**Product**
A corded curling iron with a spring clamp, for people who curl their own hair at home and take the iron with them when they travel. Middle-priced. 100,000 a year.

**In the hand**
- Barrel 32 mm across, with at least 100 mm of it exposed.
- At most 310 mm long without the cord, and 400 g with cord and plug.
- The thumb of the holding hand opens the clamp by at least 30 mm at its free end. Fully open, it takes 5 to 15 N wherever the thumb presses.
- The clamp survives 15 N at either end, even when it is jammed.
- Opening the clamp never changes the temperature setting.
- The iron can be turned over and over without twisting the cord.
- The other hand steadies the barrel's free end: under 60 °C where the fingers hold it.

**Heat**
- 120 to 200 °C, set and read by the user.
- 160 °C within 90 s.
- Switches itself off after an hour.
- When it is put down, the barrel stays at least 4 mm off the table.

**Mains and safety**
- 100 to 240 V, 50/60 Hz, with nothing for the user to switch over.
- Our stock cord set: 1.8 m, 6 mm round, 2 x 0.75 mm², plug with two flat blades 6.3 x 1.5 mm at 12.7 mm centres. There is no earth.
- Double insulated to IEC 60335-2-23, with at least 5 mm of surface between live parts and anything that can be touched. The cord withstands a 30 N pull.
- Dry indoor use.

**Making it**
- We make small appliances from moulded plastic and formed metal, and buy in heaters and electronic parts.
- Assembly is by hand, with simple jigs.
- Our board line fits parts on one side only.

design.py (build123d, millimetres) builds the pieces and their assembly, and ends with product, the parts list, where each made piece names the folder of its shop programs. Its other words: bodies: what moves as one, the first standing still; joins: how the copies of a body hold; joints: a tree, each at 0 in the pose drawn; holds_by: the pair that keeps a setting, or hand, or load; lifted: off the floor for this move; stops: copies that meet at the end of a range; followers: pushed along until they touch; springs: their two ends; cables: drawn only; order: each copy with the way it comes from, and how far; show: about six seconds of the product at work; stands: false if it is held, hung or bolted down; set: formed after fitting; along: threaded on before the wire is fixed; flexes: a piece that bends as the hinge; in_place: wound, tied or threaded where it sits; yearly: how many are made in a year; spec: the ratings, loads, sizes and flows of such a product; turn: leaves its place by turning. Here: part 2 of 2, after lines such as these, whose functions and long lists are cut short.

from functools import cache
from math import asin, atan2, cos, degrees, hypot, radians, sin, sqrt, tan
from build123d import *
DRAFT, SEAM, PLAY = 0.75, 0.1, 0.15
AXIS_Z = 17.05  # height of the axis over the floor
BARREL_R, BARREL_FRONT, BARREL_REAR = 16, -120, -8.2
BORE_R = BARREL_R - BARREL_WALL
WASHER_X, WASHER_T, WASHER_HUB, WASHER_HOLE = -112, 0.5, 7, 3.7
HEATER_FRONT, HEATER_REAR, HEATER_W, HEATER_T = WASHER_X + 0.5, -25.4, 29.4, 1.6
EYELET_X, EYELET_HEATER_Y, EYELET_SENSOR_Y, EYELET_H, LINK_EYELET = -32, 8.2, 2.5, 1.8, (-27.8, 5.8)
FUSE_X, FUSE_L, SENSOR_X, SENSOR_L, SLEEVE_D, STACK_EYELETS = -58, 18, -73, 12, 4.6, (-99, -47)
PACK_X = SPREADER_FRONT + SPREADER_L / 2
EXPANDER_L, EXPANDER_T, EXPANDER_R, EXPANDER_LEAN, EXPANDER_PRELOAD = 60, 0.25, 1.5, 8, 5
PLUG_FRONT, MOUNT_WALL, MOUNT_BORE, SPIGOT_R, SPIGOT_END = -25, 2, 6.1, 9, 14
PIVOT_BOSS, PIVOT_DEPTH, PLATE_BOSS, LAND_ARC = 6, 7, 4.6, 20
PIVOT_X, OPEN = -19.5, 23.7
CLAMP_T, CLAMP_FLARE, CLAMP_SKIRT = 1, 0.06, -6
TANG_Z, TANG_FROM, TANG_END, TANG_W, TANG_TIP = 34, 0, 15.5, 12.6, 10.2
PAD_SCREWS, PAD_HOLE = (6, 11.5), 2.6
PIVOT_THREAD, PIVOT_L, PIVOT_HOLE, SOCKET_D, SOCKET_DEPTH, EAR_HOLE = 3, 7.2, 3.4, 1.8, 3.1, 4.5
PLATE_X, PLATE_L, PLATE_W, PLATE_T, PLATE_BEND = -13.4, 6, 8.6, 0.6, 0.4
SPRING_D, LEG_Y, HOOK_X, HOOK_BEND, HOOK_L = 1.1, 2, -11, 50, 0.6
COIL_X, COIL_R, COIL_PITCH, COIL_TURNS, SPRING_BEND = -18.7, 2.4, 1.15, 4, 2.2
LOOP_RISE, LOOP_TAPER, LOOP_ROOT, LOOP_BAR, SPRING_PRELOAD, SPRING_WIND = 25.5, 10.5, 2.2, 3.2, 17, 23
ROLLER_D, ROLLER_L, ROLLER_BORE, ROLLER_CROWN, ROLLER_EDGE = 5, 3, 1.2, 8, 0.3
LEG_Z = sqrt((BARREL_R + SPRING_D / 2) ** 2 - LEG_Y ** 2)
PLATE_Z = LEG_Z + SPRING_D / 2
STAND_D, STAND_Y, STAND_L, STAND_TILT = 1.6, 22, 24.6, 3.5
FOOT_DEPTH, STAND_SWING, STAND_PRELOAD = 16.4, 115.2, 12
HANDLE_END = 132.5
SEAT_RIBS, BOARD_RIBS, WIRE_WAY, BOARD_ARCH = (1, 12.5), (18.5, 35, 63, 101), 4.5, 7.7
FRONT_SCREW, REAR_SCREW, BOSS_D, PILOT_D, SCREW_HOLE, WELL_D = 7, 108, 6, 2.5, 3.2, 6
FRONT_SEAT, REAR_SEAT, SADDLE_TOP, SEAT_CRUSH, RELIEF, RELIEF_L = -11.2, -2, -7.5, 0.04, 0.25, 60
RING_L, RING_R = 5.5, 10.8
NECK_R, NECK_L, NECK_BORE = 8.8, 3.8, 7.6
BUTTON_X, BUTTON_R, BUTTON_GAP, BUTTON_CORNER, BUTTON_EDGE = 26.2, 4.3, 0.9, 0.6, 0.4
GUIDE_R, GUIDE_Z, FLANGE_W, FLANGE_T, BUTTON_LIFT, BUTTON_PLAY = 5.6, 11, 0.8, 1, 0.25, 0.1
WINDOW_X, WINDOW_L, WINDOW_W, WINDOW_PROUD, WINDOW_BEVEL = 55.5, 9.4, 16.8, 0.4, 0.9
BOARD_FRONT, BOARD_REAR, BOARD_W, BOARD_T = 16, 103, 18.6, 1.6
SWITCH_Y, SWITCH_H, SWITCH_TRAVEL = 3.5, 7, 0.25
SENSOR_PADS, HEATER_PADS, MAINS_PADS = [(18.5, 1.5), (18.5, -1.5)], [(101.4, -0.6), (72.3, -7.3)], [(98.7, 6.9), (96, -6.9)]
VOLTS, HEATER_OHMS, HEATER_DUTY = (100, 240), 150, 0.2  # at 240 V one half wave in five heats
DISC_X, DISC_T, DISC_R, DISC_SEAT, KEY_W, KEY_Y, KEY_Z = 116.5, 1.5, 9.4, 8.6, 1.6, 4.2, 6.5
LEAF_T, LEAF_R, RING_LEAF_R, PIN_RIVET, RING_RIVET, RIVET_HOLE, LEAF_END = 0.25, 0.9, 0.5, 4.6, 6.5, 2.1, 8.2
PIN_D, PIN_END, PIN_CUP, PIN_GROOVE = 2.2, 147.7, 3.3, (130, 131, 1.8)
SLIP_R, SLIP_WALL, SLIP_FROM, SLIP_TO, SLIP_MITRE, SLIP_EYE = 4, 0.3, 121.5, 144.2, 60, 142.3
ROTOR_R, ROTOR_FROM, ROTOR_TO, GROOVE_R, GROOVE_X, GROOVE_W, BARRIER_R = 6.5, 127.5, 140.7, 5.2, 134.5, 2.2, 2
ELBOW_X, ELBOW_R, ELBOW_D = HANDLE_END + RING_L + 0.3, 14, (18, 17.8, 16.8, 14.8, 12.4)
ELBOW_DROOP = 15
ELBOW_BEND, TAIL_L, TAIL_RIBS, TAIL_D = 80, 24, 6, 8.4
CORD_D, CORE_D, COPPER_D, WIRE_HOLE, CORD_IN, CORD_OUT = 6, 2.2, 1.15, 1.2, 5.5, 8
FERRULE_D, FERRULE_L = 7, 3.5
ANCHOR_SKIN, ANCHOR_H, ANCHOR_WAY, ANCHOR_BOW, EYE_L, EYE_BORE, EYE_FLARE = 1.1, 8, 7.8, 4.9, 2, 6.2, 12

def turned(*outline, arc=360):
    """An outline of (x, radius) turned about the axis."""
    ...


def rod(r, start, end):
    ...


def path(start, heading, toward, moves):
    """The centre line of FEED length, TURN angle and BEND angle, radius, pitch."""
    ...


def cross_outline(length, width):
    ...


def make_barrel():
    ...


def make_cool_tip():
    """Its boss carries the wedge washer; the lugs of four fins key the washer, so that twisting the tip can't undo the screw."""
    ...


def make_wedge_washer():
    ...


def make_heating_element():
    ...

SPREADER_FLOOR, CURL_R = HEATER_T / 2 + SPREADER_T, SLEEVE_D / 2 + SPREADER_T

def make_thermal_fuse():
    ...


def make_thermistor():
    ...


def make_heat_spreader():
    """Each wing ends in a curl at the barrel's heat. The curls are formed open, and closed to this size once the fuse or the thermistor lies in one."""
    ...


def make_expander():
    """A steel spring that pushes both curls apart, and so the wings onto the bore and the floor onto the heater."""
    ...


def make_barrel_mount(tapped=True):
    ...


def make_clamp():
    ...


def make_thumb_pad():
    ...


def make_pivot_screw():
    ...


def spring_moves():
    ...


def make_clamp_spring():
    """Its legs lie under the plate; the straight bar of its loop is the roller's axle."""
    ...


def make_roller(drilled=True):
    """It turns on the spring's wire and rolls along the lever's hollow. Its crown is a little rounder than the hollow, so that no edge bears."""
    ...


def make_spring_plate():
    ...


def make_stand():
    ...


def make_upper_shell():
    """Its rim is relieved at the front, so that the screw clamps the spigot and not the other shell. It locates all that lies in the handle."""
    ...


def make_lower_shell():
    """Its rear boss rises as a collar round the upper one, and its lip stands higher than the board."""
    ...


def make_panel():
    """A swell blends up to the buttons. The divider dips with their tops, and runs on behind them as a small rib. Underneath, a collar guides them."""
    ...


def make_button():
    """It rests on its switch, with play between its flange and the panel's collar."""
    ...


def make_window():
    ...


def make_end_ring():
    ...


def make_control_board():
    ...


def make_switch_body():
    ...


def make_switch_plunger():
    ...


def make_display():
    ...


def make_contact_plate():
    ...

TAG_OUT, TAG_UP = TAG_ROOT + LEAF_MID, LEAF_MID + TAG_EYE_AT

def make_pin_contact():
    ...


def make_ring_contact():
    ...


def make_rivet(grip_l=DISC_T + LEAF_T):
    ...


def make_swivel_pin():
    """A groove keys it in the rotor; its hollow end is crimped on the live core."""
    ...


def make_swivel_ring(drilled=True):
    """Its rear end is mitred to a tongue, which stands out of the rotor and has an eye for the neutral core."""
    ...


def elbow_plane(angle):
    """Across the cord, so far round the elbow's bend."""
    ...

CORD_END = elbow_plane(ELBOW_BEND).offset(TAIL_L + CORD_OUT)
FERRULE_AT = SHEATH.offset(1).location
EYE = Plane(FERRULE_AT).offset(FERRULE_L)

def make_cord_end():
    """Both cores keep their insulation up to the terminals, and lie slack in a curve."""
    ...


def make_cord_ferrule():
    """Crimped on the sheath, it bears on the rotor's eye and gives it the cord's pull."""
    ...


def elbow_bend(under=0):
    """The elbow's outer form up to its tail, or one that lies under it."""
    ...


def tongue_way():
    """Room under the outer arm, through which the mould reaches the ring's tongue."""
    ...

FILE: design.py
def eye_bore():
    """Flared toward the tail, for the cord's bend."""
    return Solid.make_cone(EYE_BORE / 2, EYE_BORE / 2 + EYE_L * tan(radians(EYE_FLARE)), EYE_L, EYE)

def cord_anchor():
    """Two arms run round the bend to the cord's eye. Pin and ferrule are crimped through the window between them, and the elbow then fills it."""
    half, root, r = ANCHOR_WAY / 2, ROTOR_TO - 0.5, ELBOW_D[-1] / 2 - ANCHOR_SKIN
    outer, inner = [[EYE.from_local_coords((0, s * half, back)) for back in (-FERRULE_L, 0)] for s in (-1, 1)]
    with BuildPart() as anchor:
        add(elbow_bend(ANCHOR_SKIN))
        with Locations((ELBOW_X, 0)):
            Box(3 * ELBOW_R, 3 * ELBOW_R, ANCHOR_H, align=(Align.MIN, Align.CENTER, Align.CENTER), mode=Mode.INTERSECT)
        with BuildSketch():
            with BuildLine():
                ThreePointArc((root, half), elbow_plane(ELBOW_BEND / 2).from_local_coords((0, -ANCHOR_BOW)), outer[0])
                Polyline(*outer, *reversed(inner), (root, -half), (root, half))
            make_face()
        extrude(amount=ANCHOR_H, dir=(0, 0, 1), both=True, taper=-DRAFT, mode=Mode.SUBTRACT)
        add(tongue_way(), mode=Mode.SUBTRACT)
        add(Solid.make_cone(r + PLAY / 2, r - PLAY, EYE_L, EYE))
    return anchor.part


def rotor_form():
    """From the front: nose, ring seat, bearing with its groove, key for the elbow, the barrier between the poles, and the cord's anchor."""
    nose, a, b = DISC_X + DISC_T + 0.8, GROOVE_X - GROOVE_W / 2, GROOVE_X + GROOVE_W / 2
    return turned((nose, 0), (nose, 2.2), (SLIP_FROM, SLIP_R - 0.1), (ROTOR_FROM, SLIP_R - 0.1), (ROTOR_FROM + 0.6, ROTOR_R), (a - 0.05, ROTOR_R), (a, GROOVE_R),
                  (b, GROOVE_R), (b + 0.05, NECK_BORE - PLAY), (ELBOW_X, NECK_BORE - PLAY), (ELBOW_X + 0.1, GROOVE_R), (ELBOW_X + 1.2, GROOVE_R),
                  (ELBOW_X + 1.3, ROTOR_R), (ROTOR_TO - 0.1, ROTOR_R), (ROTOR_TO, BARRIER_R + 0.1), (SLIP_TO, BARRIER_R), (SLIP_TO, 0)) + cord_anchor()


def make_rotor():
    with BuildPart() as rotor:
        add(rotor_form())
        add([make_swivel_pin(), make_swivel_ring(), eye_bore()], mode=Mode.SUBTRACT)
    return rotor.part


def elbow_form():
    step, taper = TAIL_L / TAIL_RIBS, (ELBOW_D[-1] - TAIL_D) / 2 / TAIL_RIBS
    ribs = [(k * step + at, ELBOW_D[-1] / 2 - k * taper - deep) for k in range(TAIL_RIBS) for at, deep in ((0, 0), (2, 0.15), (2.3, 1), (3.6, 1))][:-2]
    with BuildPart() as elbow:
        add(elbow_bend())
        with BuildSketch(elbow_plane(ELBOW_BEND) * Plane.XZ.location):
            Polygon((0, 0), *[(r, z) for z, r in ribs], (TAIL_D / 2 - 0.2, TAIL_L), (0, TAIL_L), align=None)
        revolve(axis=Axis(CORD_END.origin, CORD_END.z_dir))
    return elbow.part


def wired_rotor():
    """All that the elbow is moulded over."""
    return rotor_form() + rod(PIN_D / 2, ROTOR_TO, PIN_END) + make_swivel_ring(drilled=False) + make_cord_end() + FERRULE_AT * make_cord_ferrule()  # the eye's flare stays unfilled


def make_cord_elbow():
    with BuildPart() as elbow:
        add(elbow_form())
        add(wired_rotor(), mode=Mode.SUBTRACT)
    return elbow.part


def make_plug():  # two flat blades to JIS C 8303 and NEMA 1-15P: 6.35 x 1.52 at 12.7
    with BuildPart() as plug:
        for z, w, d in ((0, 23, 14), (20, 13, 11), (35, 8, 8)):
            with BuildSketch(Plane.XY.offset(z)):
                RectangleRounded(w, d, d * 0.4)
        loft(ruled=True)
    return plug.part


def make_plug_blades():
    with BuildPart() as blades:
        with GridLocations(12.7, 0, 2, 1):
            Box(1.52, 6.35, 16.7, align=(Align.CENTER, Align.CENTER, Align.MAX))
        with Locations(Plane.YZ * Pos(0, -11.7)):
            Hole(1.6, 10)
    return blades.part


def make_tapping_screw(d, length):
    head, high = {2.2: (4.2, 1.83), 2.9: (5.5, 2.41), 3.5: (6.6, 2.9)}[d]
    with BuildPart() as screw:
        with BuildSketch(Plane.XZ):
            Polygon((0, -length), (0.1 * d, -length), (d / 2, 0.8 * d - length), (d / 2, 0), (head / 2, 0), (head / 2, high), (0, high), align=None)
        revolve()
        fillet(screw.edges().sort_by(Axis.Z)[-1], 0.45 * high)
        with BuildSketch(Plane.XY.offset(high)):
            Polygon(*cross_outline(d, d / 4), align=None)
        extrude(amount=-high / 2, mode=Mode.SUBTRACT)
    return screw.part


TURN = Rot(0, 0, -90)  # the cord end points to -y
ON_AXIS = Pos(0, 0, AXIS_Z) * TURN
ON_SWIVEL = ON_AXIS * Rot(ELBOW_DROOP, 0, 0)
LOOP_TIP, PACK_TOP = path(*spring_moves()) @ 0.5, SPREADER_FLOOR + EXPANDER_T
ROLLER_AT = LOOP_TIP - (0, 0, (ROLLER_BORE - SPRING_D) / 2)
UNDER_TANG = TANG_Z - CLAMP_T - 0.25
PLUG_AT = TURN * Location(Plane((225, -85, 7), x_dir=(0, 1, 0), z_dir=(-1, 0, 0)))

if __name__ == "__main__":
    flip = Rot(180, 0, 0)
    spreader, expander, pivot, button, rivet = make_heat_spreader(), make_expander(), make_pivot_screw(), make_button(), make_rivet()
    pad_screw, switch, plunger = make_tapping_screw(2.2, 6.5), make_switch_body(), make_switch_plunger()
    switches = [ON_AXIS * Pos(BUTTON_X, s * SWITCH_Y, BOARD_T) for s in (-1, 1)]
    assembly = Compound(children=[
        ON_AXIS * make_barrel(),  # Barrel-1
        ON_AXIS * make_cool_tip(),  # Cool tip-1
        ON_AXIS * Pos(WASHER_X, 0, 0) * Rot(0, -90, 0) * make_wedge_washer(),  # Wedge washer-1
        ON_AXIS * Pos(WASHER_X, 0, 0) * Rot(0, 90, 0) * make_tapping_screw(3.5, 9.5),  # Tip screw-1
        ON_AXIS * make_heating_element(),  # Heating element-1
        ON_AXIS * make_thermal_fuse(),  # Thermal fuse-1
        ON_AXIS * make_thermistor(),  # Thermistor-1
        *[ON_AXIS * Rot(a, 0, 0) * Pos(PACK_X, 0, HEATER_T / 2) * spreader for a in (0, 180)],  # Heat spreader
        *[ON_AXIS * Rot(a, 0, 0) * Pos(PACK_X, 0, SPREADER_FLOOR) * expander for a in (0, 180)],  # Expander
        *[ON_AXIS * Pos(x, 0, PACK_TOP) * make_rivet(2 * PACK_TOP) for x in STACK_EYELETS],  # Eyelet
        ON_AXIS * make_barrel_mount(),  # Barrel mount-1
        ON_AXIS * make_clamp(),  # Clamp-1
        ON_AXIS * make_thumb_pad(),  # Thumb pad-1
        *[ON_AXIS * Pos(x, 0, UNDER_TANG) * flip * pad_screw for x in PAD_SCREWS],  # Pad screw
        *[ON_AXIS * Rot(a, 0, 0) * Pos(PIVOT_X, 0, BARREL_R) * pivot for a in (90, -90)],  # Pivot screw
        ON_AXIS * make_clamp_spring(),  # Clamp spring-1
        ON_AXIS * Pos(ROLLER_AT) * Rot(90, 0, 0) * make_roller(),  # Roller-1
        ON_AXIS * Pos(PLATE_X, 0, PLATE_Z) * make_spring_plate(),  # Spring plate-1
        ON_AXIS * Pos(PLATE_X, 0, PLATE_Z + PLATE_T) * make_tapping_screw(2.2, 9.5),  # Plate screw-1
        ON_AXIS * Pos(PIVOT_X, 0, 0) * Rot(0, -STAND_TILT, 0) * make_stand(),  # Stand-1
        ON_AXIS * make_upper_shell(),  # Upper shell-1
        ON_AXIS * make_lower_shell(),  # Lower shell-1
        ON_AXIS * Pos(FRONT_SCREW, 0, FRONT_SEAT) * flip * make_tapping_screw(2.9, 22),  # Front screw-1
        ON_AXIS * Pos(REAR_SCREW, 0, REAR_SEAT) * flip * make_tapping_screw(2.9, 9.5),  # Rear screw-1
        ON_AXIS * make_panel(),  # Panel-1
        ON_AXIS * Pos(BUTTON_X, 0, 0) * Rot(0, 0, 180) * button,  # Plus button-1
        ON_AXIS * Pos(BUTTON_X, 0, 0) * button,  # Minus button-1
        ON_AXIS * make_window(),  # Window-1
        ON_AXIS * make_end_ring(),  # End ring-1
        ON_AXIS * make_control_board(),  # Control board-1
        *[at * switch for at in switches],  # Switch body
        *[at * plunger for at in switches],  # Switch plunger
        ON_AXIS * Pos(WINDOW_X, 0, BOARD_T) * make_display(),  # Display-1
        ON_AXIS * Location(Plane.YZ.offset(DISC_X)) * make_contact_plate(),  # Contact plate-1
        ON_AXIS * Pos(DISC_X, 0, 0) * Rot(0, -90, 0) * make_pin_contact(),  # Pin contact-1
        ON_AXIS * Location(Plane.YZ.offset(DISC_X + DISC_T)) * make_ring_contact(),  # Ring contact-1
        ON_AXIS * Pos(DISC_X - LEAF_T, PIN_RIVET, 0) * Rot(0, -90, 0) * rivet,  # Rivet-1
        ON_AXIS * Pos(DISC_X, 0, RING_RIVET) * Rot(0, -90, 0) * rivet,  # Rivet-2
        ON_SWIVEL * make_swivel_pin(),  # Swivel pin-1
        ON_SWIVEL * make_swivel_ring(),  # Swivel ring-1
        ON_SWIVEL * make_rotor(),  # Rotor-1
        ON_SWIVEL * make_cord_elbow(),  # Cord elbow-1
        ON_SWIVEL * make_cord_end(),  # Cord end-1
        ON_SWIVEL * FERRULE_AT * make_cord_ferrule(),  # Cord ferrule-1
        PLUG_AT * make_plug(),  # Plug-1
        PLUG_AT * make_plug_blades(),  # Plug blades-1
    ])

WHITE, GREY, ROSE = "#f1eff7 plastic", "#d6d3cc plastic", "#dfa098 metallic paint"

HEATER = f"mica heating element 100-240 V 77 W on bursts of half waves, {HEATER_OHMS} ohm, class II: three mica layers a side, winding at least 5 mm from edges and rivets, terminals at least 5 mm from sides and rivets"
TACT = "tactile switch 6 x 6 x 7, surface mount, 2.6 N"
MAINS = "mains plug JIS C 8303, two blades, travel type for 125 V 7 A and 250 V 2.5 A, moulded on its 1.8 m PVC cord"


def at(x, y, z):
    return list((ON_AXIS * Pos(x, y, z)).position)


def made(name, material, finish, **more):
    return {name: {"folder": name.lower().replace(" ", "_"), "material": material, "finish": finish, **more}}


def lead_wire(finish, *points):
    """An inner lead through (x, y, z, direction)."""
    return {"d": 1.3, "finish": finish, "through": [["frame", at(x, y, z), way] for x, y, z, way in points]}


REAR, FRONT, RIGHT, LEFT, UP, DOWN = [0, -1, 0], [0, 1, 0], [1, 0, 0], [-1, 0, 0], [0, 0, 1], [0, 0, -1]
CORD_EXIT, RING_WAY = Plane(ON_SWIVEL * CORD_END.location), Plane(ON_SWIVEL * Pos(HANDLE_END + RING_L / 2, -ELBOW_R - 4))


def through_mount(eyelet, face, y, z):
    """From an eyelet in the card's upper or lower face, along the mount's bore, and past its cross tube at y and z."""
    start = [(*eyelet, face * EYELET_H, [0, 0, face]), (PLUG_FRONT + 1, eyelet[1] * 0.4 + y * 0.2, face * 3.2, REAR)]
    return [*start, (FRONT_SCREW, y, z, REAR), (SPIGOT_END, 0.9 * y, z, REAR)]

def under_board(pad, y):
    """Through the ribs' wire way, and up into a pad."""
    return [(BOARD_RIBS[0], y, -3.2, REAR), (BOARD_RIBS[2], y, -3.2, REAR), (pad[0] - 4, (y + pad[1]) / 2, -3.2, REAR), (*pad, 0, UP)]


LEADS = [
    ("white PTFE", [*through_mount(LINK_EYELET, -1, 3.9, -2.8), *under_board(HEATER_PADS[0], 1.5)]),
    ("white PTFE", [*through_mount((EYELET_X, -EYELET_HEATER_Y), -1, -3.9, -2.8), *under_board(HEATER_PADS[1], -1.5)]),
    *[("red PTFE", [*through_mount((EYELET_X, s * EYELET_SENSOR_Y), 1, s * 4.4, -1.3), (*pad, 0, UP)]) for s, pad in zip((1, -1), SENSOR_PADS)],
    ("brown", [(DISC_X - LEAF_T / 2 - TAG_UP, PIN_RIVET + TAG_OUT, 0, LEFT), (REAR_SCREW, 5.5, 3.5, FRONT), (BOARD_RIBS[3] + 1, 4.5, 4.5, FRONT), (*MAINS_PADS[0], BOARD_T, DOWN)]),
    ("blue", [(DISC_X + DISC_T + LEAF_T / 2 - TAG_UP, -TAG_OUT, RING_RIVET, LEFT), (REAR_SCREW, -5, 5, FRONT), (BOARD_RIBS[3] + 1, -4.5, 4.5, FRONT), (*MAINS_PADS[1], BOARD_T, DOWN)]),
]

product = {
    "name": "Curling iron, 32 mm",
    "yearly": 100000,
    "pieces": {
        **made("Barrel", "aluminium 6063-T6", ROSE),  # barrel and clamp have a ceramic coat
        **made("Cool tip", "PPS-GF40", GREY),
        **made("Wedge washer", "stainless spring steel 301", "stainless steel", flexible=True),
        **made("Heat spreader", "aluminium 1050-H14", "aluminium", flexible=True, set=True),
        **made("Expander", "stainless spring steel 301", "stainless steel", flexible=True),
        **made("Barrel mount", "PPS-GF40", GREY, threads=[{"male": False, "d": 3, "pitch": 0.5, "from": [PIVOT_X, s * BORE_R, 0], "to": [PIVOT_X, s * (BORE_R - PIVOT_DEPTH), 0]} for s in (1, -1)]),
        **made("Clamp", "structural steel S355", "#ebeaf3 paint"),
        **made("Thumb pad", "PBT-GF30", WHITE),
        **made("Pivot screw", "cold-heading steel C10C", "nickel", threads=[{"male": True, "d": 3, "pitch": 0.5, "from": [0, 0, -0.5], "to": [0, 0, -PIVOT_L]}]),
        **made("Clamp spring", "stainless spring steel 301", "stainless steel"),
        **made("Roller", "brass C260", "brass"),
        **made("Spring plate", "steel DC01", "nickel"),
        **made("Stand", "spring steel", "#f1eff7 paint"),
        **made("Upper shell", "PC V0", WHITE),
        **made("Lower shell", "PC V0", WHITE),
        **made("Panel", "PA6 V0", ROSE),  # nylon fills the thin divider
        **made("Plus button", "ABS V0", "#f01820 plastic", folder="button"),
        **made("Minus button", "ABS V0", "#14249c plastic", folder="button"),
        **made("Window", "PC V0", ROSE),  # a half mirror, through which the lit digits show
        **made("End ring", "PC", ROSE),
        **made("Control board", "FR4", "green"),
        **made("Contact plate", "PBT-GF30 V0", "#c8762c plastic"),
        **made("Pin contact", "phosphor bronze", "bronze", flexible=True),
        **made("Ring contact", "phosphor bronze", "bronze", flexible=True),
        **made("Swivel pin", "brass C260", "nickel"),
        **made("Swivel ring", "brass C260", "nickel"),
        **made("Rotor", "PBT-GF30 V0", "#e6e5e0 plastic"),
        **made("Cord elbow", "TPE", "#e6e5e0 plastic"),
        "Tip screw": {"bought": "TAPPING 3.5x9.5"},
        "Pad screw": {"bought": "TAPPING 2.2x6.5"},
        "Plate screw": {"bought": "TAPPING 2.2x9.5"},
        "Front screw": {"bought": "TAPPING 2.9x22"},
        "Rear screw": {"bought": "TAPPING 2.9x9.5"},
        "Rivet": {"bought": "tubular rivet 2 x 0.3 x 3, DIN 7340, brass, as set", "material": "brass", "finish": "brass", "grams": 0.05},
        "Eyelet": {"bought": "tubular rivet 2 x 0.3 x 4.5, DIN 7340, brass, as set", "material": "brass", "finish": "brass", "grams": 0.06, "set": True},
        "Heating element": {"bought": HEATER, "material": "mica", "finish": "#c9c2ae", "grams": 9},
        "Thermal fuse": {"bought": "thermal fuse 257 C 250 V 10 A, double sleeved", "material": "ceramic", "finish": "white", "grams": 1},
        "Thermistor": {"bought": "NTC thermistor 100 k, glass, 300 C, double sleeved", "material": "glass", "finish": "#b8741c", "grams": 0.5},
        "Switch body": {"bought": TACT, "material": "pa6", "finish": "black plastic", "grams": 0.25},
        "Switch plunger": {"bought": TACT, "material": "pom", "finish": "grey plastic", "grams": 0.06},
        "Display": {"bought": "LED display, 3 digits 0.2 in, common cathode, white, 2 mA", "material": "epoxy", "finish": "black plastic", "grams": 0.8},  # made to order for the window
        "Cord end": {"bought": "PVC mains cord 2 x 0.75 mm2, stripped end", "material": "pvc", "finish": "#e6e5e0 plastic", "grams": 3},  # one cord set with the plug
        "Cord ferrule": {"bought": "brass crimp ferrule 7 x 3.5 for 6 mm cord, as crimped", "material": "brass", "finish": "brass", "grams": 0.3},
        "Plug": {"bought": MAINS, "material": "pvc", "finish": "#e6e5e0 plastic", "grams": 7},
        "Plug blades": {"bought": MAINS, "material": "brass", "finish": "brass", "grams": 2.5},
    },
    "bodies": {
        "frame": ["Barrel-1"],
        "clamp": ["Clamp-1", "Thumb pad-1", "Pad screw-1", "Pad screw-2"],
        "roller": ["Roller-1"],
        "stand": ["Stand-1"],
        "swivel": ["Rotor-1", "Swivel pin-1", "Swivel ring-1", "Cord elbow-1", "Cord end-1", "Cord ferrule-1"],
        "plus": ["Plus button-1"], "minus": ["Minus button-1"],
        "plus plunger": ["Switch plunger-1"], "minus plunger": ["Switch plunger-2"],
    },
    "joins": [
        ["Wedge washer-1", "Barrel-1", "press"],  # its prongs spring 0.3 against the bore and dig in as barbs
        *[[f"Pivot screw-{k}", "Barrel mount-1", "glue"] for k in (1, 2)],  # thread lock for 230 C
        *[[f"Eyelet-{k}", layer, "stake"] for k in (1, 2) for layer in ("Expander-1", "Heat spreader-1", "Heating element-1", "Heat spreader-2", "Expander-2")],
        ["Thermal fuse-1", "Heating element-1", "crimp"], ["Thermistor-1", "Heating element-1", "crimp"],
        ["Thermal fuse-1", "Heat spreader-1", "crimp"], ["Thermistor-1", "Heat spreader-2", "crimp"],
        ["Panel-1", "Upper shell-1", "glue"], ["Window-1", "Upper shell-1", "glue"],
        ["End ring-1", "Upper shell-1", "snap"], ["End ring-1", "Lower shell-1", "snap"],
        *[[part, "Control board-1", "solder"] for part in ("Switch body-1", "Switch body-2", "Display-1")],
        *[[rivet, layer, "stake"] for rivet, leaf in (("Rivet-1", "Pin contact-1"), ("Rivet-2", "Ring contact-1")) for layer in ("Contact plate-1", leaf)],
        *[["Rotor-1", insert, "overmould"] for insert in ("Swivel pin-1", "Swivel ring-1")],
        ["Cord end-1", "Swivel pin-1", "crimp"], ["Cord end-1", "Swivel ring-1", "solder"], ["Cord ferrule-1", "Cord end-1", "crimp"],
        *[["Cord elbow-1", insert, "overmould"] for insert in ("Rotor-1", "Cord end-1", "Cord ferrule-1")],
    ],
    "joints": [
        {"name": "open", "type": "hinge", "on": "frame", "moves": "clamp", "at": at(PIVOT_X, 0, 0), "axis": RIGHT, "range": [0, OPEN]},
        {"name": "wind", "type": "hinge", "on": "frame", "moves": "roller", "at": at(COIL_X, 0, LEG_Z + COIL_R), "axis": RIGHT, "range": [0, SPRING_WIND],
         "flexes": "Clamp spring-1"},  # the loop swings about the coils; the roller also turns on it
        {"name": "unfold", "type": "hinge", "on": "frame", "moves": "stand", "at": at(PIVOT_X, 0, 0), "axis": RIGHT, "range": [0, STAND_SWING],
         "holds_by": ["Stand-1", "Pivot screw-1"], "lifted": True},  # its ends press into both screw heads
        {"name": "swivel", "type": "hinge", "on": "frame", "moves": "swivel", "at": at(GROOVE_X, 0, 0), "axis": REAR,
         "holds_by": "hand", "lifted": True},  # turns freely: the hand rolls the iron, and the cord hangs
        *[{"name": name + part, "type": "slide", "on": "frame", "moves": name + part, "at": at(BUTTON_X, y, GUIDE_Z), "axis": DOWN, "range": [top, SWITCH_TRAVEL]}
          for name, y in (("plus", -SWITCH_Y), ("minus", SWITCH_Y)) for part, top in (("", -BUTTON_LIFT), (" plunger", 0))],
    ],
    "stops": [
        {"joint": "open", "at": 0, "between": ["Clamp-1", "Barrel-1"]},
        {"joint": "open", "at": OPEN, "between": ["Thumb pad-1", "Upper shell-1"]},
        {"joint": "unfold", "at": 0, "between": ["Stand-1", "Lower shell-1"]},
        {"joint": "unfold", "at": STAND_SWING, "between": ["Stand-1", "Barrel-1"]},
        {"joint": "plus", "at": -BUTTON_LIFT, "between": ["Plus button-1", "Panel-1"]},
        {"joint": "minus", "at": -BUTTON_LIFT, "between": ["Minus button-1", "Panel-1"]},
    ],
    "followers": [{"joint": "wind", "between": ["Roller-1", "Clamp-1"], "toward": -1},
                  {"joint": "plus plunger", "between": ["Switch plunger-1", "Plus button-1"], "toward": -1},
                  {"joint": "minus plunger", "between": ["Switch plunger-2", "Minus button-1"], "toward": -1}],
    "springs": [{"copy": "Clamp spring-1", "from": ["frame", at(HOOK_X, 0, LEG_Z)], "to": ["clamp", at(*LOOP_TIP)]}],  # it presses through the roller, which runs 8 along the lever
    "cables": [
        *[lead_wire(finish, *points) for finish, points in LEADS],
        {"d": CORD_D, "finish": "#e6e5e0 plastic", "through": [["swivel", list(CORD_EXIT.origin), list(CORD_EXIT.z_dir)], ["frame", list((PLUG_AT * Pos(0, 0, 35)).position), REAR]]},
    ],
    "order": [
        {"group": "heater", "steps": [
            {"put": ["Heating element-1"]},
            {"put": ["Thermal fuse-1"], "from": UP, "travel": 10},
            {"put": ["Thermistor-1"], "from": DOWN, "travel": 10},
            {"put": ["Heat spreader-1", "Heat spreader-2"], "from": FRONT, "travel": 80},  # slid on with open curls, which a die then closes
            {"put": ["Expander-1", "Expander-2"], "from": FRONT, "travel": 75},
            {"put": ["Eyelet-1", "Eyelet-2"], "from": UP, "travel": 20}]},
        {"group": "tip", "steps": [
            {"put": ["Cool tip-1"]},
            {"put": ["Wedge washer-1"], "from": REAR, "travel": 10},
            {"put": ["Tip screw-1"], "from": REAR, "travel": 12}]},
        {"group": "barrel", "steps": [
            {"put": ["Barrel-1"]},
            {"put": ["@heater"], "from": REAR, "travel": 110},  # pushed by its spreaders through a funnel that closes the wings
            {"put": ["Barrel mount-1"], "from": REAR, "travel": 20},
            {"put": ["@tip"], "from": FRONT, "travel": 15}]},  # pressed in for good, until its shoulder seats on the barrel
        {"group": "board", "steps": [
            {"put": ["Control board-1"]},
            {"put": ["Switch body-1", "Switch plunger-1"], "from": UP, "travel": 10},
            {"put": ["Switch body-2", "Switch plunger-2"], "from": UP, "travel": 10},
            {"put": ["Display-1"], "from": UP, "travel": 10}]},
        {"group": "contacts", "steps": [
            {"put": ["Contact plate-1"]},
            {"put": ["Pin contact-1"], "from": FRONT, "travel": 10},
            {"put": ["Ring contact-1"], "from": REAR, "travel": 10},
            {"put": ["Rivet-1", "Rivet-2"], "from": FRONT, "travel": 10}]},
        {"group": "cord", "steps": [
            {"put": ["Swivel pin-1", "Swivel ring-1"]},
            {"put": ["Rotor-1"], "from": FRONT, "travel": 35},  # moulded in place
            {"put": ["Cord ferrule-1"], "path": [list(CORD_EXIT.z_dir * -0.3), list(CORD_EXIT.x_dir * -15)]},  # into the anchor's window, and up to its eye
            {"put": ["Cord end-1"], "in_place": "threaded"},  # through the rotor's eye and the ferrule; one core into the pin, one through the ring's eye
            {"put": ["Cord elbow-1"], "from": REAR, "travel": 30},  # moulded in place
            {"put": ["@contacts"], "from": FRONT, "travel": 20}]},
        {"group": "spring", "steps": [
            {"put": ["Clamp spring-1"]},
            {"put": ["Roller-1"], "along": "Clamp spring-1"}]},  # threaded on the wire before the second coil is wound
        {"group": "lever", "steps": [
            {"put": ["Clamp-1"]},
            {"put": ["Thumb pad-1"], "from": UP, "travel": 15},
            {"put": ["Pad screw-1", "Pad screw-2"], "from": DOWN, "travel": 10}]},
        {"put": ["Upper shell-1"]},
        {"put": ["Panel-1", "Window-1"], "from": UP, "travel": 10},
        {"put": ["Plus button-1", "Minus button-1"], "from": DOWN, "travel": 20},  # from here the shell lies on its back, and all is laid into it
        {"put": ["@board"], "from": DOWN, "travel": 20},
        {"put": ["@barrel"], "from": DOWN, "travel": 25},
        {"put": ["@cord"], "from": DOWN, "travel": 25},
        {"put": ["Lower shell-1"], "from": DOWN, "travel": 25},
        {"put": ["Front screw-1", "Rear screw-1"], "from": DOWN, "travel": 25},
        {"put": ["End ring-1"], "turn": {"at": list(RING_WAY.origin), "axis": list(RING_WAY.z_dir), "angle": -ELBOW_BEND},
         "from": list(CORD_EXIT.z_dir), "travel": 35},  # slid on over the rotor before the handle is closed, it waits on the cord and comes back round the elbow
        {"put": ["@spring"], "from": UP, "travel": 10},
        {"put": ["Spring plate-1"], "path": [[0, 0, 2], [-20, 0, 0]]},
        {"put": ["Plate screw-1"], "from": UP, "travel": 10},
        {"put": ["@lever"], "from": UP, "travel": 40},
        {"put": ["Pivot screw-1"], "from": LEFT, "travel": 12},
        {"put": ["Pivot screw-2"], "from": RIGHT, "travel": 12},
        {"put": ["Stand-1"], "in_place": "opened"},  # spread by hand and let spring into both screw heads
        {"put": ["Plug-1", "Plug blades-1"], "from": UP, "travel": 20},  # comes on the cord
    ],
    "show": [
        {"move": {"plus": SWITCH_TRAVEL}, "seconds": 0.3}, {"light": True, "seconds": 0.4}, {"move": {"plus": 0}, "seconds": 0.3},
        {"move": {"open": OPEN}, "seconds": 1}, {"move": {"open": 0}, "seconds": 0.7},
        {"move": {"swivel": 360}, "seconds": 2}, {"move": {"unfold": STAND_SWING}, "seconds": 1.3},
    ],
    "stands": False,
    "spec": {"volts": VOLTS[1], "watts": round(VOLTS[1] ** 2 / HEATER_OHMS * HEATER_DUTY), "hot": {"Heating element-1": 230}, "loads": [{"joint": "open", "newtons": 15}]},  # double insulated, with no earth
}
